We supply inspection services to operators of outdoor substations, who want their gauges and joints checked every night without sending a person.
We need a wheeled inspection robot with a camera head that turns and tilts.

1. It follows taught routes on paved paths, takes visible and thermal pictures by day and night, and sends them by radio.
2. We'll build 50 a year. It is a middle-priced product; reliability in the field counts for more than the last saving.
3. Travelling with the head facing ahead, it is at most 700 mm long and 460 mm wide. In any pose it stays under 950 mm tall. Two people lift it, so 50 kg is the limit.
4. It drives at 1.1 m/s, climbs 10 degree ramps, crosses 25 mm thresholds and turns round on a path 900 mm wide.
5. The head looks all round without unwinding, and from 20 degrees down to 45 degrees up. It pans at 50 and tilts at 30 degrees a second, returns to a view within 0.2 degrees, and holds its aim with the motors unpowered.
6. It runs 6 hours on a charge at a mean draw of 110 W. It recharges by itself at our huts' docks: two sprung pads, 144 mm apart and 170 mm above the floor, 29.2 V and 10 A.
7. It works outdoors from -10 to 55 C, to IP54.
8. On the level it stops by itself before an open trench, from full speed. It also stops on touching an obstacle, and by a stop button. A stopped robot can be pushed away by hand.
9. The battery is changed with hand tools, with the wheels on and the electronics closed.
10. We're a small sheet-metal and machining shop that assembles by hand. Tooling money covers one small closed mould; the large covers must do without one.

**Design reasoning**

**What the route asks of the wheels**

I plan on 45 kg, which weighs 441 N. A 10 degree ramp takes 441 x 0.174 = 77 N, and rolling about 13 N more. On 200 mm tyres that is 9 N m, or 4.5 a side.

Turning on the spot is harder. If all four wheels scrub sideways, a side needs about 441 x 0.14 / 0.33 x 0.1 = 18.7 N m times the friction: 11 to 15 N m at 0.6 to 0.8. For strength I take all the weight on two wheels with a threefold shock, 660 N a wheel. The head must take a 100 N push by hand.

**Skid steering, with two motors**

Steered front wheels lose. Turned 25 degrees, the edge of a wheel 200 mm across and 50 wide comes about 40 mm further inboard, and only 6 mm lies between tyre and tub. It couldn't turn on the spot either.

Four motors lose to the battery. The pack is 126 mm wide and lies between the front axles, whose ends clear it by 2.5 mm, so front gearboxes would take its place. One motor a side therefore drives the rear axle, and a belt drives the front one.

Each 200 W servo motor gives 0.64 N m. Through a 25:1 hypoid reducer at 85 % that is 13.6 N m at 120 rpm, or 1.26 m/s. I rate each drive at 12 N m, and the hardest turns borrow from the 25 N m peak for a few seconds; the reducer is rated at 35. It rides on the axle, and a torque arm holds it 100 mm above by a rubber mount: 25 / 0.1 = 250 N on a 500 N mount. The motor's brake holds 1.3 x 25 = 32 N m.

The belt normally carries half a side's torque, 6.8 / 0.0239 = 285 N. With a rear wheel off the ground it carries the whole, up to 25 / 0.0239 = 1050 N at the drive's peak, which must be checked against the belt's rating and needs a test. There is no suspension; on rough ground three wheels may carry the robot.

**A tub that carries everything**

The chassis is a tub of 3.42 mm 5052 sheet with end plates welded in. Each 42CrMo4 axle turns in two 6004 bearings in a turned housing, fitted from outside. The tyre's middle is 35 mm outside the outer bearing, so 660 N bends the 20 mm axle with 23 N m: 23,100 / 785 = 29 MPa. Scrubbing sideways at 0.8 friction adds 660 x 0.8 x 100 = 52,800 N mm, which makes 97 MPa; even annealed, 42CrMo4 yields above 400.

A 25.6 V, 30 Ah lithium iron phosphate pack holds 768 Wh, or 7.0 hours at 110 W. It slides on rails into a blind-mate socket. Above it a tray holds the drivers, computer, power board and a small reserve battery. Without that, a flat pack would leave the brakes shut; its 25.6 V and 0.6 Ah make 15 Wh, which lift two 8 W brakes for nearly an hour. Two fans pass 36 m3/h, which carries about 11 W/K, so 70 W warms the air by 6 degrees.

**Lidar below, cameras above**

Putting the lidar under the pan axis would give it a view all round, but the head's posts and leads would cross that view. It stands in front of the pan unit instead and sees ahead and to both sides. The tail gets an ultrasonic ranger, and reversing is held to 0.1 m/s. Lidar and pan unit stand on plates and posts on the lid, so the covers carry neither.

**A head that holds its aim**

A spur or belt drive would need a brake on each axis. A single-start worm on a 60-tooth wheel, with a lead angle of 3.6 degrees, locks by friction. Both joints use the same milled case and steel worm, each with a bronze wheel. An eccentric spacer sets the play to 0.03 mm at 30 mm radius, or 0.06 degrees.

With the head's 3.4 kg taken 100 mm from the axis, tilting needs 3.3 N m. A 1.0 N m stepper gives about 1.0 x 60 x 0.4 = 24 N m at low speed, and the joint is rated at 6. Panning on a 10 degree ramp takes 3.4 x 9.8 x 0.174 x 0.1 = 0.6 N m plus the seals' friction, against a rated 3.

The tilt shaft stands still in a yoke while the gear case turns round it with the head. A rubber-sleeved pin meets steel stops half a degree past 25 down and 50 up; the covers are shaped to clear for 3 degrees. More upward tilt would bring the head's tail onto the neck.

**Leads through two joints**

A slip ring at the foot of the hollow pan spindle passes power, CAN and Ethernet. Its two 4.5 mm leads cross the yoke, pass through the tilt shaft and bow forward to a grommet in the head's floor. Only that bow flexes. The plugs are slim enough to be drawn back through the shaft.

**Covers without a big mould**

The main shell is 3 mm ASA, vacuum formed in a hollow tool that keeps its creases sharp. Its skirts lean out 2 degrees to leave the tool. The sensor nose would lock it there, so that is a separate piece, bonded on. Tail, turret, neck and head covers are sintered PA12, which needs no tooling at 50 a year. The one closed mould goes to the wheel, at 200 a year, in glass-filled nylon over a knurled hub. The bumper's brackets and the chassis plates are laser-cut; shafts and housings are turned.

**Stopping**

Infrared sensors look 25 degrees down and see the ground 360 mm ahead of the front axle. Braking at 9 N m a side gives 2 x 9 / 0.1 / 45 = 4 m/s2. From 1.26 m/s the robot stops in 197 mm, plus 63 for a 50 ms delay: 260 mm.

The bumper's switch strip is only 9 mm deep. Near obstacles the speed is held to 0.1 m/s, where stopping takes about 6 mm.

If lidar and rangers miss an obstacle at full speed, the strip can't make up for 260 mm. Five more of the infrared sensors therefore hang from a ledge welded to the bumper bar. They stop the drives 360 mm ahead of themselves, which is 340 before the strip; from rest the robot may creep on at 0.1 m/s. Looking straight ahead, they would leave the bumper's ends unwatched, so the outer four are turned 7 and 14 degrees outward and the beams span 368 of its 380 mm. A 10 degree ramp comes no nearer to them than about 430 mm.

**Assembly and service**

The tub is welded and coated first. Then come gearmotors, axle cartridges pushed through the belts, idlers and tray. The lid follows with lidar and pan unit, then shell and tail, head, battery, bumper and wheels. To change the battery, take out four side screws, unplug and remove the bumper, undo four door screws and draw the pack out by its door.

**Check against the brief**

- Pictures, routes and radio: to be tested on site.
- Length: met, about 630 of 700 mm over the service lead's loop. Width: met, 414 of 460 mm. Height: met, 857 of 950 mm looking fully up.
- Mass: to be tested; the estimate is 45 kg.
- Speed: met, 1.26 m/s for the 1.1 asked. Ramp: met, 4.5 of the rated 12 N m a side.
- Threshold: to be tested; the belly clears 46 mm, but grip decides.
- Turning: the width is met, 694 of 900 mm across the bumper's corners with the head ahead, and the tail strip must stay inside that circle. The motors' heat in repeated turns is to be tested, as 15 N m is above their rating.
- View: met, endless pan, 25 down and 50 up against 20 and 45. Rated speeds of 60 and 40 degrees a second: to be tested.
- Return within 0.2 degrees: to be tested; play takes 0.06.
- Aim unpowered: to be tested; the worms' friction holds it at rest, but vibration may let it creep.
- Run time: met with a new, warm pack, 7.0 hours at 110 W; to be tested at -10 C.
- Dock: contact positions met, 144 mm apart and 170 mm up. The supply suits: 29.2 V is 3.65 V for each of the pack's eight cells, and 10 A passes the 15 A fuse. Docking by itself is to be tested. The service lead loops about 30 mm behind the contacts above 200 mm height, so the dock needs room there. The tail strip must stand out past the contacts, or a wall would meet them first; whether the pads still reach them must be checked at a hut.
- Temperature and IP54: to be tested.
- Trench: to be tested; 260 of 360 mm on the level. Down a 10 degree ramp the stop from 1.26 m/s would grow to about 410 mm, so descents are held to 1.1 m/s, which takes about 320.
- Touch: missed in reverse, since the tail has no switch strip; it must get one that leaves the charging contacts free, within the 70 mm of length left. How far it may stand out depends on the reach of the huts' pads, which has to be measured first. Going forward, the strip spans 380 of the body's 414 mm and starts 110 mm above the ground. It must be carried round the corners, and lower obstacles need a switch of their own; then to be tested. If lidar and rangers miss an obstacle at full speed, the strip can't absorb the stop, and the five infrared sensors under the bumper must catch it: 260 of 340 mm. Their beams lie about 92 mm apart there, so a thin post or a person's ankle can slip between them. More sensors must close those gaps. Until they are proven safe round people, full speed is for empty yards only.
- Stop button: met as wired; one contact ramps the drives to rest in 1.26 / 4 = 0.3 s, the other sets the brakes about 1 s later. Pushing by hand: to be tested with the brakes released. With a flat battery the release button draws on the reserve battery: 15 Wh for 16 W, nearly an hour when new and warm; to be tested at -10 C.
- Battery change: met with hand tools and the wheels on. The lid stays shut, but the empty doorway opens into the electronics' tub, so that part is missed. A sprung flap inside the doorway must close it as the pack comes out. Its hinge and spring have to be worked out: it has about 20 mm between pack and tray to lie open in, and 6 mm between the rails' ends and the front plate to hang in.
- Tooling: met, one closed mould. Price: not costed.

Turned back and down, the head overhangs the tail by up to 80 mm, so the controller turns it ahead before docking. A 100 N push at the head's far corner puts about 27 N m on the pan wheel and up to 30 on the tilt wheel, against peak ratings of 6 and 12; both fall short. The worms' 608 bearings would take a thrust of up to 30 / 0.03 = 1000 N, where a quarter of their static rating, the usual limit for such small bearings, allows about 340. Stronger gears and thrust bearings, or a clutch that slips first, must be worked out, and the bronze teeth and bearings then tested.

I haven't yet drawn the tail strip, the flap and the other changes named here into the model below, and I won't release it until all are in.

design.py (build123d, millimetres) builds the pieces and their assembly, and ends with product, the parts list, where each made piece names the folder of its shop programs. Its other words: bodies: what moves as one, the first standing still; joins: how the copies of a body hold; joints: a tree, each at 0 in the pose drawn; couples: gears, screws, belts and cables; rolls: how it runs on the floor; cables: drawn only; order: each copy with the way it comes from, and how far; show: about six seconds of the product at work; along: threaded on before the wire is fixed; yearly: how many are made in a year; spec: the ratings, loads, sizes and flows of such a product; drives: what moves each axis; tools: tool points with their payload; unit: two parts of one bought reducer or screw. Part 1 of 5:

FILE: design.py
"""Wheeled substation inspection robot: skid-steer chassis, lidar turret, pan and tilt camera head."""

import math
from functools import cache

from build123d import *


# ---------------------------------------------------------------- axes
TYRE_D, TYRE_IN, TYRE_OUT = 200, 140, 190  # the tyre's faces, from the centre plane
AXLE_X, AXLE_Z = 140, TYRE_D / 2
PAN_X, PAN_Z, TILT_Z = -84, 495, 593
HEAD_DIP, TILT_DOWN, TILT_UP, OVERRUN = 22, 25, 50, 3  # from level; the covers clear each other for OVERRUN past the limits, where the head's tail nears the neck
SIDES = {"left": 1, "right": -1}
CORNERS = [(-1, 1), (-1, -1), (1, 1), (1, -1)]
WHEELS = ["left rear wheel", "right rear wheel", "left front wheel", "right front wheel"]

# ---------------------------------------------------------------- covers
WALL, TURRET_WALL, SEAM_GAP, TAIL_GAP = 3, 2.4, 0.6, 1
SKIRT_DRAFT, RIB_DRAFT, WELL_DRAFT = 2, 0.6, 3.5  # skirts and apron lean out so that the shell leaves its forming tool
DECK_Z, SEAM_Z, NECK_Z = 347, 545, 560
SKIRT_Y, HEM_Z, TAIL_Z, STERN_X = 207.5, 170, 318, -278
SKIRT_LINE = [(-320, 200), (-226, 200), (-202, 210), (38, 210), (189, 226), (265, 191), (320, 191)]
SHELL_SCREW_Y, SHELL_PAD_Z, SHELL_PAD_L = 172, (228, 248), 44  # brackets, bonded inside the skirts, stand on the lid
SHELL_SCREWS = [(x, SHELL_SCREW_Y) for x in (-160, -65, 15, 170)]
TAIL_SCREWS = [(-222, 172), (-247, 96)]
TURRET_SCREWS = [(-160, 58), (-79, 97), (104, 58)]
TURRET_MOUTH_D, GUTTER_Z, GUTTER_HOLE, GUTTER_LIP = 123, 527, 69, 532  # the mouth is a gutter under the yoke, drained to the rear
ANTENNA_FOOT, ANTENNA_WAY, ANTENNA_D, ANTENNA_L = (-202, 101, 335), (-0.31, 0.24, 0.92), 20, 241
ANTENNA_GROOVES = (42, 46, 50)  # grip rings on the rod's ferrule
ANTENNA_HOLE, ANTENNA_WELL = 16.5, 30  # the antennas stand in formed dimples
LAMP_X, LAMP_HOLE, LAMP_COLLAR_H = 180, 22.5, 14
NOSE_X, NOSE_Z, NOSE_CABLE_D = 282, 306, 7  # the nose would lock the shell on its tool, so it is a piece of its own, bonded on
MICROPHONE_X, MICROPHONE_Z = 138, 540
LIDAR_X, LIDAR_Z, LIDAR_D, LIDAR_H, LIDAR_PINS, LIDAR_GAP = 73, 421, 103, 72, 44.45, 3
RECESS_OUT = [(150, 428), (44, 428), (15, 448), (9, 488), (31, 513), (150, 513)]  # at y = 110
RECESS_IN = [(150, 439), (54, 439), (40, 452), (38, 480), (48, 497), (150, 497)]  # at y = 35
RELEASE_AT, SWITCH_AT, SOCKET_AT, RANGER_AT = (STERN_X, 0, 296), (STERN_X, -48, 296), (STERN_X, 48, 296), (STERN_X, 0, 246)
STOP_AT, PANEL_HOLE, SOCKET_HOLE = (-100, 150), 22.3, 16.3  # the stop button stands on the left deck, in an IEC 60947-5-1 panel hole
CHEEK_Y, PIVOT_CAP_D, CHEEK_SCREW = 77, 59, (-38, -25)  # the cheeks stand a little inside the head's flanks, not flush with them
TONGUE_Y, TONGUE_WALL = 43.5, 2.5
HEAD_FLOOR, HEAD_CREASE, HEAD_TOP, HEAD_FACE = 32, 101, 161, 140  # from the tilt axis, along and across the head
HATCH, HATCH_GAP, HATCH_FOAM, SEAM_FOAM = (-50, 134, 76.5), 2.1, 3, 0.9  # rear, front, half width; the foam round the floors and between them
HEAD_OUTLET_X, HEAD_OUTLET_HOLE = 112, (30, 4, 43)  # air comes in under the tail, passes motor and cameras, and leaves under the chin; each floor's opening: length, inner and outer y
LINER_X, LINER_TILE = 26, (108, 84, 10)  # four foam tiles under the roof keep the sun's heat out
FILL_LIGHT_Z, SINK_PLATE, SINK_SCREW_Y, SINK_HOLE = 58, (144, 40, 5), 65, (96, 28)  # the light's heat sink closes an opening in the face
FINS, FIN_PITCH, FIN_SIZE, SINK_FOAM = 9, 9, (2.5, 26, 18), (3, 2, 1.4)  # its fins stand in the head's air; its foam: wide, as cut, as squeezed
LIGHT_LEAD = (3.5 * FIN_PITCH, 5, 3)  # place, hole and lead; the hole lies between two fins, under the light's own seal
FLOOR_UNIT_AT, INSERT_BOSS, INSERT_HOLE = (12, 62, 43), (10, 11), (5, 9)  # the head's sockets stand on the left floor, the light's driver on the right
POWER_PLUG, SIGNAL_PLUG, HEAD_PLUG_X, HEAD_PLUG_IN = (7.8, 4.5, 7), (6.8, 3.2, 6), (-13.5, -4.5, 4.5, 13.5), 3  # power, CAN and two Ethernet; each is slim enough to pass the tilt shaft
HEAD_PLUG_GRIP = 0.05  # the sockets are this much shorter than their plugs
HOOD_SCREWS, FLOOR_SCREWS = [(-38, 69)], [(74, 67), (102, 67)]  # in front, the sink's screws hold the hood
GUSSET_X, DRIP_X = (-29, 113), 136
KEEL_Y, KEEL_SCREWS = (44.5, 50), [(14, 46), (48, 46)]  # the floors' keels, and their screws in the tilt motor plate
CAMERA_Y, CAMERA_FRONT, WINDOW_Z, WINDOW_D, TAPE_T = 35, 133, 112, 52, 0.8

# ---------------------------------------------------------------- chassis
SHEET, PLATE, BED_T, BEND_R, BUMPER_R = 3.42, 4.76, 6.35, 4.5, 9.5
LID_GASKET, SPACER_D = (3, 2), 10  # as cut, and as squeezed
REDUCER_Y, REDUCER_HALF_W, REDUCER_HALF_H, REDUCER_CENTRES, REDUCER_FLANGE, REDUCER_RATIO = 34.5, 24, 40, 18, 55, 25
FLOOR_Z = 54
TUB_X, TUB_Y, TUB_TOP, FLANGE_Y, END_X = 238, 134, 264, 160, 210
TUB_IN = TUB_Y - SHEET
LID_Z = TUB_TOP + LID_GASKET[1]
LID_TOP = LID_Z + PLATE
TRAY_Z, TRAY_X, TRAY_Y, TRAY_RIM = 207, (-125, 204), TUB_IN - 0.2, 234
SHELF_Z = LIDAR_Z - PLATE
BUMPER_X, BUMPER_Z, BUMPER_KNEE, BUMPER_END, BUMPER_CORNER = 286, (110, 186), 116, (275, 188), 8
IDLER_D, IDLER_Z, IDLER_Y, IDLER_THROW = 30, 114, (74, 103), 12  # turned about its stud, the post takes up belts of 711.5 to 720
BRACKET_Z, BRACKET_H, BRACKET_END, EDGE_T = 164, 44, 84, 9
BRACKET_EAR, BRACKET_LUG = (TUB_X, 255, 203), (243, 269, 94)  # the ear's corner, foot and top; the sensor lug's rear, front and lower edge
MOUNT_D, MOUNT_L, MOUNT_Z = 25, 15, 200  # each reducer rides on its axle; a torque arm holds it by this rubber mount
REDUCER_BACK = AXLE_X - END_X + MOUNT_L + BED_T
DOOR_X, DOOR_Y, DOOR_Z = END_X + SHEET + LID_GASKET[1], 86, (56, 190)  # with the bumper off, the door draws the battery out of its socket
BATTERY_L, BATTERY_W, BATTERY_H, BATTERY_REBATE, BATTERY_PLAY = 290, 126, 112, 7, 1.5
WELD_ROOM = 6  # the end plates are welded all round from inside, with a 3 mm fillet; the rails end short of it
RAIL_X, RAIL_W, RAIL_H = (-72, END_X - WELD_ROOM), 15, 20
BATTERY_X, BATTERY_Z, RAIL_Y = DOOR_X - BATTERY_L, FLOOR_Z + RAIL_H - BATTERY_REBATE, (BATTERY_W - RAIL_W) / 2
SOCKET_L, SOCKET_W, SOCKET_H, GUIDE_PINS = 22, 80, 66, [(30, 100), (-30, 100)]  # the pins' y, z
FAN_Z, FAN_HOLE, OUTLET_Z, OUTLET_HOLE = 171, 61, 232, (140, 30)  # air comes in beside the battery, passes the motors and the tray, and leaves at the front
TRAY_HOLE, SHELF_HOLE = (-104, 0), (-14, 0)
LID_SOCKETS = {"tail": (-195, 116, 180), "shell": (-160, 116, 45), "turret": (-125, 116, -90),  # x, y, the plug's heading; fingers reach them with the tail off
               "switch": (-195, -116, 180), "ethernet": (-160, -116, 90), "12 V": (-125, -116, 90)}
PLUG_Z, PLUG_REACH = 19, 28
BOARD_AT, BOARD_SIZE, BOARD_T, STANDOFF_L = (85, 65), (140, 100), 1.6, 12
BOARD_PLUGS = {"supply": (-52, -40), "converter": (52, 41), "head": (-32, -41), "pan": (-10, -41), "can": (10, -41), "ranger": (30, -41), "bumper": (50, -41),
               "stop": (-52, 41), "contactor": (-32, 41), "left brake": (-12, 41), "fans": (8, 41), "lamp": (28, 41),
               "right brake": (-12, 21), "release": (6, 21), "drivers": (28, 21), "rear ranger": (48, -22), "reserve": (-21, -22)}
BOARD_Z = TRAY_Z - SHEET + STANDOFF_L


def both(points):
    """The points and their mirror images about y = 0."""
    return [(p[0], s * p[1], *p[2:]) for s in (1, -1) for p in points]


def outline(half):
    """A closed outline from its left half."""
    return half + [(x, -y) for x, y in half[::-1]]


def polar(radius, angles, centre=(0, 0)):
    return [(centre[0] + radius * math.cos(math.radians(a)), centre[1] + radius * math.sin(math.radians(a))) for a in angles]


def grid(half_x, half_y, centre=(0, 0)):
    return [(centre[0] + i * half_x, centre[1] + j * half_y) for i, j in CORNERS]


def oblong(half_x, half_y, centre=(0, 0)):
    return [grid(half_x, half_y, centre)[k] for k in (0, 1, 3, 2)]


DIAGONALS = (45, 135, 225, 315)
HOUSING_BOLTS = polar(37, DIAGONALS)
REDUCER_BOLTS = grid(28, 14)  # in its back: up, across
MOTOR_BOLTS = polar(35, DIAGONALS)
RAIL_SCREWS, SOCKET_SCREWS = (-40, 176), both([(BATTERY_X - SOCKET_L / 2, 30)])
BELLY_SCREWS = both([(x, RAIL_Y) for x in RAIL_SCREWS]) + SOCKET_SCREWS
DOOR_SCREWS, BATTERY_SCREWS = grid(77, 52, (0, sum(DOOR_Z) / 2)), [(y, BATTERY_Z + BATTERY_H / 2) for y in (40, -40)]  # y, z
FLANGE_SCREWS, END_SCREW_X = both([(x, 149) for x in (-200, -70, 70, 200)]), 228
LID_SCREWS = FLANGE_SCREWS + [(END_SCREW_X, 0), (-END_SCREW_X, 0)]
TRAY_SCREWS = [(x, 224) for x in (-80, 160)]  # x, z
CONTACTS, FUSES, MOUNTS = [(72, 170), (-72, 170)], [(108, 132), (-108, 132), (88, 92)], [(REDUCER_Y, MOUNT_Z), (-REDUCER_Y, MOUNT_Z)]  # y, z
SERVICE_GLAND, BUMPER_SOCKET, EDGE_LEAD = (72, 142), (105, 170), (60, 162)  # y, z, each on its own plate
BRACKET_SCREWS, BAR_SCREWS = [(227, 176), (227, 194)], grid(100, 13, (0, BRACKET_Z))  # x, z and y, z; the side screws come out between tyre and skirt
DROP_SENSOR_X, DROP_SENSOR_Z, DROP_SENSOR_DIP = 257, 114, 25  # they look ahead under the bumper, at the ground 360 before the front axle
AHEAD_X, AHEAD_ROW = 273, [(92, 14), (46, 7), (0, 0), (-46, -7), (-92, -14)]  # five more look level ahead: y, and the turn outward that spreads them over the bumper's width
LEDGE = (260, 113)  # they hang from it: its rear edge and half width
LONG_POSTS, SHORT_POSTS = both([(-104, 70), (18, 58)]), both([(-126, 46), (-62, 68)])
BOARD_HOLES = grid(BOARD_SIZE[0] / 2 - 5, BOARD_SIZE[1] / 2 - 5)
STANDOFFS = [(BOARD_AT[0] + x, BOARD_AT[1] + y) for x, y in BOARD_HOLES]
SLIP_RING_SCREWS = polar(17.5, (0, 120, 240), (PAN_X, 0))
LID_OUTLINE = outline([*[(x, TAIL_SCREWS[1][1] + y) for x, y in ((-TUB_X, -17), (-257, -12), (-257, 12), (-TUB_X, 17))], (-TUB_X, 182), (200, 182), (TUB_X, FLANGE_Y - 4)])
SHELF_OUTLINE = outline([(-138, 56), (-113, 82), (-50, 82), (28, 69), (84, 52), (100, 25)])
PAN_PLATE_OUTLINE = outline([(-138, 56), (-72, 80), (-50, 80), (-38, 40)])

# Cased units: length, width, height, and where their middles stand. Each has a 3 mm foot at both ends of its length.
UNIT_FOOT, UNIT_EAR = 3, 12
UNITS = {"Servo driver": (96, 72, 34), "Contactor": (40, 40, 46), "Computer": (136, 100, 45), "Converter": (56, 34, 22), "Router": (104, 70, 28), "Inertial unit": (36, 36, 20),
         "Loudspeaker": (60, 60, 30), "Camera converter": (40, 18, 20), "Filter fan": (68, 68, 5), "Air outlet": (150, 40, 7), "Drop sensor": (16, 18, 18),
         "Charge diode": (40, 24, 12), "Reserve battery": (112, 29, 30), "Head outlet": (96, 38, 5), "Fill light": (72, 22, 8), "Head socket": (40, 14, 12), "Light driver": (40, 14, 12)}
TRAY_UNITS = {"Servo driver": [(-62, 82, 0), (-62, -82, 0)], "Contactor": [(-30, 0, 90)], "Computer": [(110, -68, 0)], "Converter": [(182, 65, 90)], "Charge diode": [(-70, 0, 90)], "Reserve battery": [(80, -1.5, 0)]}
LID_UNITS = {"Router": [(-186, 0, 90)], "Inertial unit": [(-50, 0, 90)], "Loudspeaker": [(110, -70, 0)]}
HEAD_UNITS = {"Camera converter": [(94, 1, 0)]}


def unit_screws(units):
    return [p for name, spots in units.items() for x, y, turn in spots for p in polar((UNITS[name][0] + UNIT_EAR) / 2, (turn, turn + 180), (x, y))]


def feet(name, places):
    """The places of a unit's two screws, under its feet."""
    return [place * Pos(x, y) for place in places for x, y in unit_screws({name: [(0, 0, 0)]})]


# ---------------------------------------------------------------- axle cartridge, measured from the centre plane
BEARINGS = {"6004": (20, 42, 12), "6808": (40, 52, 7), "6804": (20, 32, 7), "608": (8, 22, 7)}
SEAT_GRIP = 0.015  # N7 seats for the outer rings
KEYS = {4: (2.5, 1.8), 5: (3, 2.3), 6: (3.5, 2.8)}  # DIN 6885: depth in the shaft and in the hub
AXLE_D, STUB_D, AXLE_BEARINGS = 20, 14, (106, 124)
AXLE_START, THREAD_START, PULLEY_Y, BELT_Y, BELT_W = 8, 65.5, 73, 75.5, 25
COLLAR_Y, HUB_Y, HUB_END, DOME_Y = AXLE_BEARINGS[1] + 12, 149, 184, 203
HOUSING_Y, HOUSING_FLANGE, HOUSING_END, SPIGOT_D = AXLE_BEARINGS[0] - 2, TUB_Y + 6, 147, 55
HOUSING_D, HOUSING_HOLE, WALL_HOLE = 88, 6.6, SPIGOT_D  # the spigot is the pilot; the flange is clamped on the bare wall
CIRCLIP_GROOVE = (44.5, COLLAR_Y - 0.1, COLLAR_Y + 1.9)  # DIN 472, 42 bore
AXLE_RELIEF = (18.4, PULLEY_Y - 1, PULLEY_Y + 1)
PULLEY_KEY, WHEEL_KEY, REDUCER_KEY = (6, 22, AXLE_D, 90), (6, 22, AXLE_D, 166), (5, 32, STUB_D, 49)  # width, length, shaft, middle
LOCKNUTS = {20: (32, 6), 40: (58, 9)}  # DIN 981 KM4 and KM8: across, wide
TAB_WASHERS = {20: (36, 1, 4, 18.5, 11), 40: (62, 1.25, 6, 37.5, 13)}  # DIN 5406 MB4 and MB8: across, thick, the inner tab's width, the bore over that tab, outer tabs
TAB_SLOTS = {20: (4.5, 2), 40: (6.5, 3)}  # width and depth of the inner tab's slot through the thread
REDUCER_COLLAR, COLLAR_SCREW_Y = 28, 62
PULLEY_TEETH, BELT_PITCH, BELT_BACK = 30, 5, 1.75
PULLEY_R = PULLEY_TEETH * BELT_PITCH / math.tau - 0.57  # HTD 5M
HUB_D, HUB_CAP_D, BOSS_D, RIM_D, SPOKES = 34, 36, 68, 166, 8
HUB_MID, HUB_HALF_L = (HUB_Y + HUB_END) / 2, (HUB_END - HUB_Y) / 2

# ---------------------------------------------------------------- worm gear of both head joints
# The case's frame: z along the output, x toward the worm, y along the worm toward its motor. The case is packed with grease.
MODULE, TEETH, WORM_D, BACKLASH, FACE_W = 1, 60, 16, 0.03, 10  # the backlash is all in the worm's groove, as set by the eccentric spacer
LEAD_ANGLE = math.asin(MODULE / WORM_D)
WORM_LEAD = math.pi * MODULE / math.cos(LEAD_ANGLE)
WHEEL_R = TEETH * WORM_LEAD / math.tau
CENTRES = WHEEL_R + WORM_D / 2
WORM_THREAD, WORM_SEAT, WORM_END = 12, 19, 34.5
COUPLING_D, COUPLING_Z, COUPLING_HUB, COUPLING_GAP, COUPLING_ROOM, FLAT_DEPTH = 19.1, (27.3, 49.4), 7.5, 0.1, 22, 0.5
# The lower journal is g5 and slides into its bearing, which lies in the case already; the preload holds that ring to the shoulder. The upper one is m5, for a bearing of C3 clearance; the coupling slides on.
WORM_JOURNALS = [(7.99, -WORM_SEAT - 7, -WORM_SEAT), (8.01, WORM_SEAT, WORM_SEAT + 7), (7.98, WORM_SEAT + 7, WORM_END)]
WORM_ROOT_D = WORM_D - 2.5 * MODULE
WORM_GAP = WORM_LEAD / 2 + BACKLASH - 2.5 * MODULE * math.tan(math.radians(20))  # the groove's width at its root
WORM_BORE, WORM_FLOOR = BEARINGS["608"][1], WORM_SEAT + BEARINGS["608"][2]  # H7: the outer rings slide, between the floor and the spacer
CASE_R, CASE_FRONT, CASE_HALF, CASE_BORE, MOTOR_FACE = 40, 54, 15, 65, 52
ECCENTRIC_D, ECCENTRIC_THROW, SPACER_SEAT, PILOT_SEAT = 25, 0.3, 3, 2  # the spacer carries the upper bearing: turned, it moves the worm into mesh, and a set screw locks it
ECCENTRIC_Z, ECCENTRIC_LIP, LOCK_SCREW_Z = (WORM_SEAT + 1, CASE_R + SPACER_SEAT), (19.6, WORM_FLOOR + 1), 33
CASE_NOSE = [(0, -CASE_R), (30, -CASE_R), (CASE_FRONT, -30), (CASE_FRONT, CASE_R), (0, CASE_R)]
CAP_BOLTS, CAP_FLANGE, CAP_FACE, HUB_HALF = polar(36.3, (60, 120, 180, 240, 300)), 22, 28, 12
SEAT_END = HUB_HALF + 7
PLATE_BOLTS, PLATE_GRIP, FLANGE_BOLTS = grid(12, 10.5), 4, grid(26, 12)
JOINTS = {"Pan": dict(bearing="6808", seal=(45, 55, 6), boss=65, flange=42, pilot=22, bolts=31, screw=3, shaft=5, length=54, plate=(-31, 31, 21, MOTOR_FACE - CASE_R - PLATE)),  # NEMA 17
          "Tilt": dict(bearing="6804", seal=(25, 35, 6), boss=56, flange=56.4, pilot=38.1, bolts=47.14, screw=4, shaft=8, length=76, plate=(-30, 32, 42, MOTOR_FACE - CASE_R))}  # NEMA 23
STOP_R, BUFFER_D, STOP_MARGIN = 23, 7, 0.5  # the buffer meets a stop screw's head STOP_MARGIN past each limit, and is solid 1.3 degrees on
STOP_SPREAD = (TILT_UP + TILT_DOWN) / 2 + STOP_MARGIN + math.degrees(math.asin((BUFFER_D + 8.5) / 2 / STOP_R))
BOSS_HOLES, STOP_SCREWS = polar(21, (60, 180, 300)), polar(STOP_R, (180 - STOP_SPREAD, 180 + STOP_SPREAD))
WHEEL_KEY_SIZE = (4, 22)
SPINDLE_BORE, SPINDLE_TOP, SPINDLE_NUT, SPINDLE_BOLTS, PILOT_D = 24, 39, -36, polar(26, DIAGONALS), 30
SPINDLE_RELIEF, SPINDLE_END = (37.7, SPINDLE_NUT - 1, SPINDLE_NUT + 2), SPINDLE_NUT - 12
READER_SCREWS = [(44, 8), (44, -8)]
PAN_PLATE_Z = PAN_Z - CAP_FLANGE - PLATE
YOKE_Z, YOKE_FLOOR, YOKE_H, YOKE_SLOT, LUG_Y, ARM_T = PAN_Z + SPINDLE_TOP, 12, 30, (11, 5), (45, 55), 7.94
YOKE_OUTLINE = outline([(-40, 20), (-20, 42), (-20, LUG_Y[1]), (20, LUG_Y[1]), (20, 42), (40, 20)])
ARM_SCREWS = [(-13, -37), (13, -37)]  # from the tilt axis
ARM_OUTLINE = [(22, -45), (22, -4), (10, 20), (-10, 20), (-46, -21), (-46, -31), (-24, -45)]
SHAFT_END, SHAFT_BORE, ARM_OUT = 71, 11, LUG_Y[1] + ARM_T
SHAFT_RELIEF, ARM_KEY = (18.4, ARM_OUT - 1, ARM_OUT + 1), (4, 14, 20, -61)
WINDOW_HOLE, WINDOW_IN, WINDOW_OUT, TONGUE_SEAL = 10.8, 48.6, 33.9, (25, 33, 4)  # the head's leads enter the shaft from below, pass under the seal and leave it at the top
LEAD_D, LEAD_X = 4.5, (2.4, -2.4)  # the slip ring's own two leads, side by side
KEEL_WINDOW_X, KEEL_WINDOW_Z = 62, 44  # a grommet in the left keel grips the leads; they flex freely between it and the shaft's, 104 and 108 long
STOP_PIN_Z, STOP_PIN_R, STOP_PIN_ANGLE = -32.2, SHAFT_BORE / 2, HEAD_DIP + (TILT_UP - TILT_DOWN) / 2
CRADLE_KNEE, CRADLE_SCREWS = 80, both([(26, 36), (62, 36)])
CRADLE_TOP = CRADLE_KNEE * math.sin(math.radians(HEAD_DIP)) + (MOTOR_FACE + SHEET / 2) * math.cos(math.radians(HEAD_DIP)) + SHEET / 2
CAMERA_SCREWS = [(x, y) for y in (-CAMERA_Y, CAMERA_Y) for x in (76, 112)]

DOWEL_GRIP = 0.02
CLEAR = {3: 3.4, 4: 4.5, 5: 5.5, 6: 6.6, 8: 9}
PITCH = {3: 0.5, 4: 0.7, 5: 0.8, 6: 1, 8: 1.25}
CLINCH = {4: (5.4, 7.9, 2), 5: (6.4, 8.7, 2), 6: (8.75, 11, 4)}  # hole, body, height
UP, DOWN, FORE, AFT, LEFT, RIGHT = (0, 0, 1), (0, 0, -1), (1, 0, 0), (-1, 0, 0), (0, 1, 0), (0, -1, 0)
BASE = (Align.CENTER, Align.CENTER, Align.MIN)


# ================================================================ features
def facing(point, way=UP, along=None):
    """A place at the point, its z along the way."""
    return Plane(point, x_dir=along, z_dir=way).location


def level(points, z, way=UP):
    return [facing((x, y, z), way) for x, y in points]


def rod(d, z0, z1, places=(Location(),), mode=Mode.ADD):
    with Locations(*[p * Pos(0, 0, z0) for p in places]):
        Cylinder(d / 2, z1 - z0, align=BASE, mode=mode)


def cone(d, z0, z1, draft, places=(Location(),), mode=Mode.ADD):
    """d across at z0, and wider above by the draft."""
    with Locations(*[p * Pos(0, 0, z0) for p in places]):
        Cone(d / 2, d / 2 + (z1 - z0) * math.tan(math.radians(draft)), z1 - z0, align=BASE, mode=mode)


def drafted(points, z0, z1, draft):
    """A prism with that outline at z0, wider above by the draft."""
    low, high = [(*p, z0) for p in points], [(*p, z1) for p in inset(points, (z0 - z1) * math.tan(math.radians(draft)))]
    sides = [[low[k - 1], low[k], high[k], high[k - 1]] for k in range(len(points))]
    return Solid(Shell([Face(Wire.make_polygon(corners)) for corners in (low, high, *sides)])).fix()


def holes(d, depth, places):
    rod(d, -depth, 0, places, Mode.SUBTRACT)


def block(x0, x1, y0, y1, z0, z1, mode=Mode.ADD):
    with Locations((x0, y0, z0)):
        Box(x1 - x0, y1 - y0, z1 - z0, align=Align.MIN, mode=mode)


def drill_depth(d, depth):
    """How far the tap drill goes under a blind thread."""
    return depth + 3 * PITCH[d]


def tapped(d, depth, places):
    """Blind threads, with the tap drill's run-out and point."""
    core, end = (d - PITCH[d]) / 2, drill_depth(d, depth)
    tool = Solid.revolve(half_section([(0, -end - 0.6 * core), (core, -end), (core, -depth), (d / 2, -depth), (d / 2, 0)]), 360, Axis.Z)
    add([p * tool for p in places], mode=Mode.SUBTRACT)


def shape(points, radius=0, plane=Plane.XY):
    """A flat outline with rounded corners."""
    face = Face(Wire.make_polygon([(x, y, 0) for x, y in points]))
    face = face if face.normal_at().Z > 0 else -face
    return plane * (face.fillet_2d(radius, face.vertices()) if radius else face)


def inset(points, by):
    """An outline with each of its sides moved inward."""
    turn = math.copysign(1, sum(a[0] * b[1] - b[0] * a[1] for a, b in zip(points, points[1:] + points[:1])))
    ways = [(Vector(b) - Vector(a)).normalized().rotate(Axis.Z, 90 * turn) for a, b in zip(points, points[1:] + points[:1])]
    return [tuple(Vector(p) + (m + n) * (by / (1 + m.dot(n))))[:2] for p, m, n in zip(points, ways[-1:] + ways, ways)]


def stepped(z, steps, edge=0.5, bore=False):
    """A turned contour (r, z) from z through steps (diameter, end), its outer corners chamfered."""
    way, points = -1 if bore else 1, []
    for k, (d, end) in enumerate(steps):
        before, after = (way * (d - steps[i][0]) / 2 if 0 <= i < len(steps) else math.inf for i in (k - 1, k + 1))
        a, b = min(edge, before / 2), min(edge, after / 2)
        points += [(d / 2 - way * a, z), (d / 2, z + a)] if a > 0 else [(d / 2, z)]
        points += [(d / 2, end - b), (d / 2 - way * b, end)] if b > 0 else [(d / 2, end)]
        z = end
    return points


def half_section(outside, inside=None):
    inside = inside or [(0, outside[0][1]), (0, outside[-1][1])]
    return shape(list(dict.fromkeys(outside + inside[::-1])), plane=Plane.XZ)


def ring(bore, d, z0, z1, edge=0.3):
    """Outer and inner contour of a plain ring."""
    return stepped(z0, [(d, z1)], edge), stepped(z0, [(bore, z1)], edge, True)


def groove(d0, d1, z0, z1):
    revolve(shape([(d0 / 2, z0), (d1 / 2, z0), (d1 / 2, z1), (d0 / 2, z1)], plane=Plane.XZ), Axis.Z, mode=Mode.SUBTRACT)


def slot_face(width, length, x, z):
    """A round-ended slot along z, in the plane across x."""
    with BuildSketch(Plane((x, 0, z), x_dir=UP, z_dir=FORE)) as sketch:
        SlotOverall(length, width)
    return sketch.sketch


def keyseat(width, length, shaft, z, depth=None):
    extrude(slot_face(width, length, shaft / 2 - (depth or KEYS[width][0]), z), 2 * width, dir=FORE, mode=Mode.SUBTRACT)


def tab_slot(shaft, end, seat):
    """The keyseat for a tab washer: open at the thread's end, and at full width until past the washer's seat."""
    width, depth = TAB_SLOTS[shaft]
    return width, abs(seat - end) + width + 1, shaft, (end + seat) / 2, depth


AXLE_TAB, SPINDLE_TAB, SHAFT_TAB = tab_slot(AXLE_D, THREAD_START, PULLEY_Y), tab_slot(40, SPINDLE_END, SPINDLE_NUT), tab_slot(20, SHAFT_END, ARM_OUT)


def keyway(width, shaft, z0, z1):
    block(0, shaft / 2 + KEYS[width][1], -width / 2, width / 2, z0, z1, Mode.SUBTRACT)


def bent(line, plane, thickness=SHEET, radius=BEND_R, faces=None):
    """The section of a sheet along its middle line, or of what lies between two faces beside that line; radius is each bend's inner one."""
    corners = [Vector(p) for p in line]
    ways = [(b - a).normalized() for a, b in zip(corners, corners[1:])]
    sides = []
    for off in faces or (thickness / 2, -thickness / 2):
        edges, last = [], corners[0] + ways[0].rotate(Axis.Z, 90) * off
        for corner, a, b in zip(corners[1:], ways, ways[1:]):
            hand, middle = math.copysign(1, a.cross(b).Z), radius + thickness / 2
            m, n = a.rotate(Axis.Z, 90) * hand, b.rotate(Axis.Z, 90) * hand
            centre, r = corner + (m + n) * (middle / (1 + m.dot(n))), middle - hand * off
            edges += [Edge.make_line(last, centre - m * r), Edge.make_three_point_arc(centre - m * r, centre - (m + n).normalized() * r, last := centre - n * r)]
        sides.append(edges + [Edge.make_line(last, corners[-1] + ways[-1].rotate(Axis.Z, 90) * off)])
    ends = [Edge.make_line(sides[0][i] @ t, sides[1][i] @ t) for i, t in ((0, 0), (-1, 1))]
    return plane * Face(Wire(sides[0] + sides[1] + ends))


def in_facet(point, a, b, c):
    """The point, with its one open size worked out so that it lies in the facet a, b, c."""
    n, k = tuple((Vector(b) - Vector(a)).cross(Vector(c) - Vector(a))), point.index(None)
    rest = sum(n[i] * (point[i] - a[i]) for i in range(3) if i != k)
    return tuple(a[k] - rest / n[k] if i == k else point[i] for i in range(3))


def faceted(corners, facets, wall=0):
    """A solid of flat facets, mirrored about y = 0; a facet that ends in * runs across to its mirror image. With wall: the room inside."""
    at = {(name, s): Vector(x, s * y, z) for name, (x, y, z) in corners.items() for s in (1, -1)}

    def normal(facet):
        return sum((at[a].cross(at[b]) for a, b in zip(facet, facet[1:] + facet[:1])), Vector()).normalized()

    def flat(facet):
        if all(abs((at[k] - at[facet[0]]).dot(normal(facet))) < 1e-7 for k in facet):
            return [facet]
        if facet[0][1] != facet[-1][1]:
            return [facet[i:i + 2] + facet[len(facet) - i - 2:len(facet) - i] for i in range(len(facet) // 2 - 1)]
        facet = facet if facet[0][1] < 0 else facet[-1:] + facet[:-1]
        return [[facet[0], a, b] for a, b in zip(facet[1:], facet[2:])]

    faces = []
    for names in (f.split() for f in facets.replace(";", "\n").splitlines() if f.strip()):
        right, left = [(n, -1) for n in names if n != "*"], [(n, 1) for n in names[::-1] if n != "*"]
        faces += flat(right + left) if "*" in names else flat(right) + flat(left)
    if wall:
        moved = {}
        for name in corners:  # the shortest step that takes the corner a wall's thickness under each of its facets
            ways, step = [normal(f) for f in faces if (name, 1) in f], Vector()
            pushes = [0] * len(ways)
            for i in list(range(len(ways))) * 100:
                more = max(wall - step.dot(ways[i]), -pushes[i])
                pushes[i], step = pushes[i] + more, step + ways[i] * more
            x, y, z = at[name, 1] - step
            moved |= {(name, s): Vector(x, s * y, z) for s in (1, -1)}
        at = moved
        faces = [part for f in faces for part in flat(f)]
    return Solid(Shell([Face(Wire.make_polygon([at[k] for k in f])) for f in faces])).fix()


# ================================================================ the skin
def skirt(x, z):
    return x, SKIRT_Y - (z - HEM_Z) * math.tan(math.radians(SKIRT_DRAFT)), z


BODY = dict(
    deck_rear=(-172, 64, DECK_Z), deck_quarter=(-156, 88, DECK_Z), deck_side=(-79, 108, DECK_Z), deck_fore=(108, 69, DECK_Z), deck_front=(139, 50, DECK_Z),
    stern=(STERN_X, 74, 331), stern_knee=(STERN_X, 74, 228), stern_lip=(-266, 74, 200), stern_hem=(-266, 74, HEM_Z),
    tail_top=(-256, 192, 329), tail_notch=(-256, 196, 283), tail_tip=(-270, 196, 240), tail_lip=skirt(-226, 200), tail_hem=skirt(-226, HEM_Z),
    shoulder=(24, 186, 331), crease_rear=skirt(-249, 272), crease_tip=skirt(8, 253),
    arch_foot=(54, 130, 341), arch_inner=(70, 149, 361), arch_peak=(141, 149, 361), arch_rear=skirt(74, 351), arch_front=skirt(144, 351),
    bonnet_rear=(144, 120, 339), bonnet=(219, 120, 319), brow=(254, 125, 313), brow_corner=(254, 159, 313),
    wing_root=(179, 186, 331), wing_inner=(190, 171, 323), wing_foot=(257, 171, 252), wing_tip=(273, 188, 230), wing_edge=skirt(266, 223),
    wing_hem=skirt(268, HEM_Z), corner_hem=(275, 189, HEM_Z), chin=(262, 110, 250), apron=(292, 110, 212), apron_hem=(294, 110, HEM_Z))
BODY["seam_top"] = in_facet((-186, None, 331), BODY["shoulder"], BODY["crease_tip"], BODY["crease_rear"])
BODY_FACETS = """
    deck_rear deck_quarter deck_side deck_fore deck_front * ; stern deck_rear * ; stern_knee stern * ; stern_lip stern_knee * ; stern_hem stern_lip *
    stern seam_top deck_quarter ; stern deck_quarter deck_rear ; stern tail_top seam_top ; seam_top deck_side deck_quarter
    seam_top shoulder deck_side ; shoulder arch_foot deck_side ; deck_side arch_foot deck_fore ; arch_foot bonnet_rear deck_fore ; deck_fore bonnet_rear deck_front
    shoulder arch_inner arch_foot ; shoulder arch_rear arch_inner ; shoulder crease_tip arch_rear ; arch_rear arch_front arch_peak arch_inner
    arch_foot arch_inner arch_peak ; arch_foot arch_peak bonnet_rear ; bonnet_rear arch_peak bonnet ; arch_peak arch_front bonnet
    deck_front bonnet_rear bonnet * ; bonnet brow * ; brow chin * ; chin apron * ; apron apron_hem *
    arch_front wing_root wing_inner ; arch_front wing_inner bonnet ; wing_inner brow_corner bonnet ; bonnet brow_corner brow
    wing_inner wing_foot brow_corner ; wing_root wing_tip wing_foot wing_inner ; arch_front wing_edge wing_tip wing_root
    brow brow_corner wing_foot chin ; wing_foot wing_tip apron chin ; wing_tip corner_hem apron_hem apron ; wing_edge wing_hem corner_hem wing_tip
    crease_tip crease_rear tail_lip tail_hem wing_hem wing_edge arch_front arch_rear ; seam_top crease_rear crease_tip shoulder
    tail_top crease_rear seam_top ; tail_top tail_notch crease_rear ; tail_notch tail_tip crease_rear ; tail_tip tail_lip crease_rear
    stern tail_notch tail_top ; stern stern_knee tail_notch ; stern_knee tail_tip tail_notch ; stern_knee stern_lip tail_lip tail_tip ; stern_lip stern_hem tail_hem tail_lip
    apron_hem corner_hem wing_hem tail_hem stern_hem *"""
DECK_OUTLINE = outline([p[:2] for name, p in BODY.items() if name.startswith("deck")])

NOSE = dict(root_top=(240, 74, 314), root_foot=(240, 74, 280), tip_top=(NOSE_X, 20, NOSE_Z + 13), tip_foot=(NOSE_X, 20, NOSE_Z - 13))
NOSE_FACETS = "root_top tip_top * ; tip_top tip_foot * ; tip_foot root_foot * ; root_foot root_top * ; root_top root_foot tip_foot tip_top"

TURRET = {name: p for name, p in BODY.items() if name.startswith("deck")} | dict(top_side=(-74, 91, SEAM_Z), top_front=(2, 24, SEAM_Z), ridge=(87, 30, 552))
TURRET["top_quarter"] = in_facet((-133, None, SEAM_Z), TURRET["deck_quarter"], TURRET["deck_side"], TURRET["top_side"])
TURRET["top_rear"] = in_facet((-148, None, SEAM_Z), TURRET["deck_rear"], TURRET["deck_quarter"], TURRET["top_quarter"])
TURRET["eave"] = tuple(a + 0.9 * (b - a) for a, b in zip(TURRET["deck_side"], TURRET["top_side"]))
TURRET["eave_fore"] = in_facet((88, None, 526), TURRET["deck_side"], TURRET["deck_fore"], TURRET["eave"])
TURRET["visor"] = in_facet((122, None, 531), TURRET["deck_fore"], TURRET["deck_front"], TURRET["eave_fore"])
TURRET_FACETS = """
    deck_front deck_fore deck_side deck_quarter deck_rear * ; deck_rear top_rear * ; top_rear top_quarter top_side top_front *
    top_front ridge * ; ridge visor * ; visor deck_front * ; deck_rear deck_quarter top_quarter top_rear
    deck_quarter deck_side eave top_side top_quarter ; deck_side deck_fore eave_fore eave ; deck_fore deck_front visor eave_fore
    top_side eave top_front ; eave eave_fore top_front ; eave_fore ridge top_front ; eave_fore visor ridge"""
NECK_OUTLINE = outline([(TURRET[name][0] - PAN_X, TURRET[name][1]) for name in ("top_rear", "top_quarter", "top_side", "top_front")])

HEAD = dict(crown=(-87, 91, HEAD_TOP), peak=(209, 91, HEAD_TOP), nape=(-128, 73, 115), temple=(-52, 105, HEAD_CREASE),
            cheek=(146, 105, HEAD_CREASE), jaw=(-54, 81, HEAD_FLOOR), chin=(151, 81, HEAD_FLOOR))
HEAD_FACETS = """
    crown peak * ; peak cheek * ; cheek chin * ; chin jaw * ; jaw nape * ; nape crown *
    nape temple crown ; nape jaw temple ; temple cheek peak crown ; jaw chin cheek temple"""

ANTENNA_PLACES = [facing(p, way) for p, way in zip(both([ANTENNA_FOOT]), both([ANTENNA_WAY]))]
BONNET = Vector(BODY["bonnet"]) - Vector(BODY["bonnet_rear"])
LAMP_PLACE = Location((LAMP_X, 0, BODY["bonnet"][2] + (LAMP_X - BODY["bonnet"][0]) * BONNET.Z / BONNET.X), (0, BONNET.get_angle(Vector(FORE)), 0))
NOSE_CABLE = facing((BODY["chin"][0], 0, NOSE_Z - 4), FORE)
STOP_FACET = [Vector(BODY[name]) for name in ("seam_top", "deck_side", "shoulder")]
STOP_PLACE = facing(in_facet((*STOP_AT, None), *map(tuple, STOP_FACET)), (STOP_FACET[1] - STOP_FACET[0]).cross(STOP_FACET[2] - STOP_FACET[0]))
TAIL_FITTINGS, REAR_RANGER = [facing(p, AFT) for p in (RELEASE_AT, SWITCH_AT, SOCKET_AT)], facing(RANGER_AT, AFT)
UPRIGHT = Rot(0, -HEAD_DIP, 0)  # the gear case's attitude within the head
JAW, NAPE = (Vector(HEAD[name][0], 0, HEAD[name][2]) for name in ("jaw", "nape"))
HEAD_FAN, HEAD_OUTLET = facing((JAW + NAPE) / 2, (NAPE - JAW).cross(Vector(LEFT)), LEFT), facing((HEAD_OUTLET_X, 0, HEAD_FLOOR), DOWN, LEFT)
SINK, FLOOR_UNITS = facing((HEAD_FACE, 0, FILL_LIGHT_Z), FORE, LEFT), [Pos(*p) for p in both([FLOOR_UNIT_AT])]
SINK_SCREWS, LIGHT_SCREWS = [(SINK_SCREW_Y, 0), (-SINK_SCREW_Y, 0)], unit_screws({"Fill light": [(0, 0, 0)]})
SINK_OUTLINE, SINK_OPENING = oblong(SINK_PLATE[0] / 2, SINK_PLATE[1] / 2), oblong(SINK_HOLE[0] / 2, SINK_HOLE[1] / 2)
HOOD_INSERTS, HOOD_LUGS = feet("Filter fan", [HEAD_FAN]), [SINK * Pos(x, y, HATCH[1] - HEAD_FACE) for x, y in SINK_SCREWS]
LINER_OUTLINE, LINER_SPOTS = oblong(LINER_TILE[0] / 2, LINER_TILE[1] / 2), grid(LINER_TILE[0] / 2 + 0.5, LINER_TILE[1] / 2 + 0.5, (LINER_X, 0))


@cache
def body_skin(wall=0):
    return faceted(BODY, BODY_FACETS, wall)


def across(points, half=300, mode=Mode.ADD):
    """A side view (x, z), drawn right across."""
    extrude(shape(points, plane=Plane.XZ), half, both=True, mode=mode)


CREASE = Vector(BODY["seam_top"]) - Vector(BODY["stern"])
REAR_DECK = [(x, BODY["seam_top"][1] + (x - BODY["seam_top"][0]) * CREASE.Y / CREASE.X) for x in (STERN_X + WALL + 3, BODY["seam_top"][0] + 10)]


def seam(z):
    (x0, _, z0), (x1, _, z1) = BODY["tail_lip"], BODY["seam_top"]
    return x0 + (x1 - x0) * (z - z0) / (z1 - z0), z


def tail_room(gap=0):
    """What lies behind the seam, which runs up the skirts and along the deck's rear creases."""
    with BuildPart() as part:
        across(inset([(-400, 150), seam(150), seam(360), (-400, 360)], gap))
        extrude(shape(inset(outline(REAR_DECK), -gap), plane=Plane.XY.offset(TAIL_Z - gap)), 60, mode=Mode.SUBTRACT)
    return part.part


def under_skirt():
    with BuildPart() as part:
        across(SKIRT_LINE + [(320, 100), (-320, 100)])
    return part.part


def well(place, d, depth=0):
    """A drafted dimple whose floor is square to the fitting that stands in it."""
    with BuildPart() as part:
        cone(d, -14, 30, WELL_DRAFT, [Location(place.position)])
        split(bisect_by=Plane(place).offset(-depth))
        fillet(part.faces().filter_by(GeomType.PLANE).sort_by(Axis.Z)[0].edges(), depth + 3)
    return part.part


@cache
def shell_room():
    """The room inside the shell, which is formed from sheet in a hollow tool."""
    with BuildPart() as room:
        add(body_skin())
        offset(amount=-WALL)
        add(drafted(oblong(10, skirt(0, 210)[1] - WALL - 0.1, (-226, 0)), 210, HEM_Z, -SKIRT_DRAFT))  # the skirts run out straight at the seam
        add([well(p, ANTENNA_WELL + 2 * WALL, WALL) for p in ANTENNA_PLACES], mode=Mode.SUBTRACT)
    return room.part


def deck_mouth():
    """The opening under the turret, with an ear for each screw."""
    with BuildSketch() as mouth:
        add(shape(inset(DECK_OUTLINE, 7)))
        with Locations(*both(TURRET_SCREWS)):
            Circle(10, mode=Mode.SUBTRACT)
        offset(amount=-7)
        offset(amount=7)
    return mouth.face()


@cache
def make_main_shell():
    with BuildPart() as part:
        add(body_skin())
        add([shell_room(), under_skirt(), tail_room(), *[well(p, ANTENNA_WELL) for p in ANTENNA_PLACES]], mode=Mode.SUBTRACT)
        extrude(Pos(0, 0, DECK_Z) * deck_mouth(), 2 * WALL, dir=DOWN, mode=Mode.SUBTRACT)
        holes(CLEAR[4], 10, level(both(TURRET_SCREWS), DECK_Z))
        holes(ANTENNA_HOLE, 10, ANTENNA_PLACES)
        holes(LAMP_HOLE, 10, [LAMP_PLACE, STOP_PLACE])
        holes(NOSE_CABLE_D, 14, [NOSE_CABLE])
    return part.part


@cache
def make_shell_bracket():
    """Built about its screw's place along the lid, for the left skirt; turned round, it serves on the right."""
    (low, high), top = SHELL_PAD_Z, LID_TOP + 13
    skin = lambda z, by=0: (skirt(0, z)[1] - WALL - by, z)
    with BuildPart() as part:
        extrude(shape([skin(low), skin(high), skin(high, 3), skin(low, 3)], plane=Plane.YZ), SHELL_PAD_L / 2, both=True)
        extrude(shape([(SHELL_SCREW_Y, LID_TOP), (186, LID_TOP), (186, high), skin(low, 3), skin(high, 3), (191, top), (SHELL_SCREW_Y, top)], plane=Plane.YZ), 4, both=True)
        rod(13, LID_TOP, top, level([(0, SHELL_SCREW_Y)], 0))
        holes(6, 12, level([(0, SHELL_SCREW_Y)], LID_TOP, DOWN))
    return part.part


@cache
def make_sensor_nose():
    with BuildPart() as part:
        add(faceted(NOSE, NOSE_FACETS))
        add(body_skin(), mode=Mode.SUBTRACT)
        split(bisect_by=Plane.YZ.offset(BODY["brow"][0]))
        holes(18.2, 16, [facing((NOSE_X, 0, NOSE_Z), FORE)])
        rod(NOSE_CABLE_D + 3, -10, 6, [NOSE_CABLE], Mode.SUBTRACT)
    return part.part


@cache
def make_tail_cover():
    with BuildPart() as room:
        add(body_skin(WALL))
        rod(14, 0, 14, level(both(TAIL_SCREWS), LID_TOP), Mode.SUBTRACT)
        with Locations(*[(x, y, LID_TOP) for x, y in both([(TAIL_SCREWS[0][0], TAIL_SCREWS[0][1] + 20)])]):
            Box(10, 40, 12, align=BASE, mode=Mode.SUBTRACT)
        with Locations(*[(x - 20, y, LID_TOP) for x, y in both(TAIL_SCREWS[1:])]):
            Box(40, 10, 12, align=BASE, mode=Mode.SUBTRACT)
        holes(24, 12, [REAR_RANGER])
    with BuildPart() as part:
        add(body_skin())
        add([room.part, under_skirt()], mode=Mode.SUBTRACT)
        add(tail_room(TAIL_GAP), mode=Mode.INTERSECT)
        holes(6, 12, level(both(TAIL_SCREWS), LID_TOP, DOWN))
        holes(PANEL_HOLE, 5, TAIL_FITTINGS[:2])
        holes(SOCKET_HOLE, 5, TAIL_FITTINGS[2:])
        holes(18.2, 12, [REAR_RANGER])
        rod(32, -8, -WALL, TAIL_FITTINGS, Mode.SUBTRACT)
    return part.part


def mirrored(left):
    with BuildPart() as part:
        add(mirror(left, Plane.XZ, mode=Mode.PRIVATE))
    return part.part


def lidar_recess(wall=0):
    rows = [(110, RECESS_OUT), (35, RECESS_IN), (-35, RECESS_IN), (-110, RECESS_OUT)]
    return Solid.make_loft([shape(inset(points, -1.1 * wall), plane=Plane.XZ.offset(y)).outer_wire() for y, points in rows], ruled=True)

@cache
def make_turret_cover():
    tube, pan = [facing((MICROPHONE_X, 0, MICROPHONE_Z), FORE)], level([(PAN_X, 0)], 0)
    drain = TURRET["deck_rear"][0], PAN_X - TURRET_MOUTH_D / 2 + 6
    with BuildPart() as room:
        add(faceted(TURRET, TURRET_FACETS, TURRET_WALL))
        extrude(shape(inset(DECK_OUTLINE, TURRET_WALL + 1), plane=Plane.XY.offset(DECK_Z - 1)), TURRET_WALL + 2)
        add(lidar_recess(TURRET_WALL), mode=Mode.SUBTRACT)
        rod(18, -2, 14, level(both(TURRET_SCREWS), DECK_Z), Mode.SUBTRACT)
        rod(28, -56, 0, tube, Mode.SUBTRACT)
        rod(TURRET_MOUTH_D + 2 * TURRET_WALL, GUTTER_Z - TURRET_WALL, SEAM_Z, pan, Mode.SUBTRACT)
        block(*drain, -25, 25, GUTTER_Z - TURRET_WALL, SEAM_Z, Mode.SUBTRACT)
    with BuildPart() as collar:
        rod(LIDAR_D + 2 * LIDAR_GAP + 6, 16, 22, level([(LIDAR_X, 0)], LIDAR_Z))
        split(bisect_by=Plane.YZ.offset(RECESS_IN[2][0] - 1))
    with BuildPart() as part:
        add(faceted(TURRET, TURRET_FACETS))
        add([lidar_recess(), room.part], mode=Mode.SUBTRACT)
        rod(28, -50, 0, tube)
        holes(20.2, 16, tube)
        holes(8, 58, [facing((MICROPHONE_X, 0, MICROPHONE_Z - 2), FORE)])
        add(collar.part)
        rod(LIDAR_D + 2 * LIDAR_GAP, 0, LIDAR_H + 3, level([(LIDAR_X, 0)], LIDAR_Z), Mode.SUBTRACT)
        rod(TURRET_MOUTH_D, GUTTER_Z, SEAM_Z, pan, Mode.SUBTRACT)
        rod(GUTTER_HOLE + 2 * TURRET_WALL, GUTTER_Z, GUTTER_LIP, pan)
        rod(GUTTER_HOLE, GUTTER_Z - TURRET_WALL, GUTTER_LIP, pan, Mode.SUBTRACT)
        block(*drain, -10, 10, GUTTER_Z, GUTTER_Z + 4, Mode.SUBTRACT)
        holes(5, 10, level(both(TURRET_SCREWS), DECK_Z, DOWN))
        with BuildSketch(Plane.XZ):  # vent slots
            with Locations((-129, 393), (-121, 387)):
                SlotOverall(18, 3)
        extrude(amount=120, both=True, mode=Mode.SUBTRACT)
    return part.part


def neck_skin(wall=0):
    """The turntable and the hump over the yoke, about the tilt axis. The hump's flanks clear the head at both stops."""
    hem, top, reach = SEAM_Z + 2 - TILT_Z - wall, NECK_Z - TILT_Z, HEAD_FLOOR - 1.5 - wall
    rear, front = 90 + TILT_UP + OVERRUN, 90 - TILT_DOWN - OVERRUN + 0.5
    (a, b), (quarter, side, nose) = polar(reach, (rear, front)), NECK_OUTLINE[1:4]
    with BuildPart() as hump:
        with BuildSketch(Plane.XZ):
            Circle(reach)
            Polygon(polar(60, [rear + 90], a)[0], (0, -70), polar(100, [front - 90], b)[0], b, (0, 0), a, align=None)
        extrude(amount=CHEEK_Y - wall, both=True)
        extrude(shape(inset(outline([*NECK_OUTLINE[:3], (nose[0], side[1])]), wall), plane=Plane.XY.offset(top - 2 * wall)), 80, mode=Mode.INTERSECT)
        for s in SIDES.values():  # undercut from the turntable's edge up to the cheek's tip
            p, q, tip = Vector(side[0], s * side[1], top), Vector(nose[0], s * nose[1], top), Vector(nose[0] - 4, s * CHEEK_Y, top + 24)
            split(bisect_by=Plane(p, z_dir=(q - p).cross(tip - p) * s).offset(wall), keep=Keep.TOP)
    with BuildPart() as part:
        extrude(shape(inset(NECK_OUTLINE, wall), plane=Plane.XY.offset(hem)), top - wall - hem)
        add(hump.part)
    return part.part


@cache
def make_left_neck_cover():
    screw = [facing((CHEEK_SCREW[0], 0, CHEEK_SCREW[1]), LEFT)]
    axis = [facing((0, 0, 0), LEFT)]
    with BuildPart() as room:
        add(neck_skin(WALL))
        rod(13, ARM_OUT, 90, screw, Mode.SUBTRACT)
        rod(22, SHAFT_END, 90, axis, Mode.SUBTRACT)
    with BuildPart() as part:
        add(neck_skin())
        add(room.part, mode=Mode.SUBTRACT)
        split(bisect_by=Plane.XZ.offset(-SEAM_GAP / 2), keep=Keep.BOTTOM)
        rod(2 * (CASE_R + 5.5), -1, LUG_Y[0], axis, Mode.SUBTRACT)  # room for the head's tongue
        across([(0, 0), (0, -60), (50, -60), *polar(70, (-35, -20, -5, 10, 25, 90))], LUG_Y[0], Mode.SUBTRACT)
        rod(12.4, 0, 90, axis, Mode.SUBTRACT)
        rod(CLEAR[4], 0, 90, screw, Mode.SUBTRACT)
        rod(8.4, ARM_OUT + 4, CHEEK_Y, screw, Mode.SUBTRACT)
    return part.part


@cache
def make_right_neck_cover():
    return mirrored(make_left_neck_cover())


@cache
def make_head_hood():
    windows = [facing((HEAD_FACE, y, WINDOW_Z), FORE) for y in (-CAMERA_Y, CAMERA_Y)]
    notches = level(both([(DRIP_X, HEAD["chin"][1] + 3)]), HEAD_FLOOR)
    with BuildPart() as bosses:
        rod(14, 0, 12, notches)
        rod(12, 0, 14, level(both(HOOD_SCREWS), HEAD_FLOOR + WALL))
        with Locations(*[(x, y, HEAD_FLOOR + WALL) for x, y in both([(x, y + 12) for x, y in HOOD_SCREWS])]):
            Box(8, 24, 12, align=BASE)
    front = outline([(HEAD[name][2], HEAD[name][1]) for name in ("chin", "cheek", "peak")])
    with BuildPart() as room:
        add(faceted(HEAD, HEAD_FACETS, WALL))
        block(HEAD_FACE - WALL, 300, -200, 200, 0, 200, Mode.SUBTRACT)
        block(HATCH[0], HATCH[1], -HATCH[2], HATCH[2], HEAD_FLOOR - 1, HEAD_FLOOR + WALL + 1)
        add(bosses.part, mode=Mode.SUBTRACT)
    with BuildPart() as part:
        add(faceted(HEAD, HEAD_FACETS))
        add(room.part, mode=Mode.SUBTRACT)
        extrude(shape([(y, z) for z, y in inset(front, WALL + 1)], plane=Plane.YZ.offset(HEAD_FACE)), 100, mode=Mode.SUBTRACT)  # the face lies back under a visor
        rod(WINDOW_D + 8, 0, 4, windows)
        rod(WINDOW_D + 2, 0, 4, windows, Mode.SUBTRACT)
        holes(WINDOW_D - 10, WALL, windows)
        holes(5, 10, level(both(HOOD_SCREWS), HEAD_FLOOR + WALL, DOWN))
        rod(9, -1, 9, notches, Mode.SUBTRACT)  # drip notches
        rod(INSERT_BOSS[0], -INSERT_BOSS[1], -1, HOOD_INSERTS)
        holes(*INSERT_HOLE, HOOD_INSERTS)
        rod(INSERT_BOSS[0], 0, HEAD_FACE - HATCH[1] - 1, HOOD_LUGS)
        rod(CLEAR[4], 0, HEAD_FACE - HATCH[1], HOOD_LUGS, Mode.SUBTRACT)
        extrude(shape(oblong(FAN_HOLE / 2, FAN_HOLE / 2), 2, Plane(HEAD_FAN)), 2 * WALL, both=True, mode=Mode.SUBTRACT)
        extrude(shape(SINK_OPENING, 2, Plane(SINK)), -WALL, mode=Mode.SUBTRACT)
        extrude(shape(inset(SINK_OPENING, -SINK_FOAM[0] - 1), 3, Plane(SINK)), -SINK_FOAM[2], mode=Mode.SUBTRACT)
    return part.part


@cache
def make_roof_liner():
    return flat_plate(LINER_OUTLINE, LINER_TILE[2], 5)


@cache
def make_sink_gasket():
    with BuildPart() as part:
        extrude(shape(inset(SINK_OPENING, -SINK_FOAM[0]), 3), SINK_FOAM[1])
        extrude(shape(SINK_OPENING, 2), SINK_FOAM[1], mode=Mode.SUBTRACT)
    return part.part


def floor_inserts(k):
    """In the left or the right floor: two under the cradle, two under its unit, one for the outlet and one for the hood."""
    return level(both(FLOOR_SCREWS)[2 * k:2 * k + 2], CRADLE_TOP - SHEET) + feet("Head socket", [FLOOR_UNITS[k]]) + [feet("Head outlet", [HEAD_OUTLET])[k], HOOD_LUGS[k]]


def tongue(gap, half):
    """The gear case's outline, wider by the gap."""
    nose = [(0, -CASE_R - gap), (31, -CASE_R - gap), (CASE_FRONT + gap, -30 - 0.7 * gap), (CASE_FRONT + gap, 60), (0, 60)]
    with BuildPart() as part:
        across(nose, half)
        rod(2 * (CASE_R + gap), -half, half, [facing((0, 0, 0), LEFT)])
    return UPRIGHT * part.part
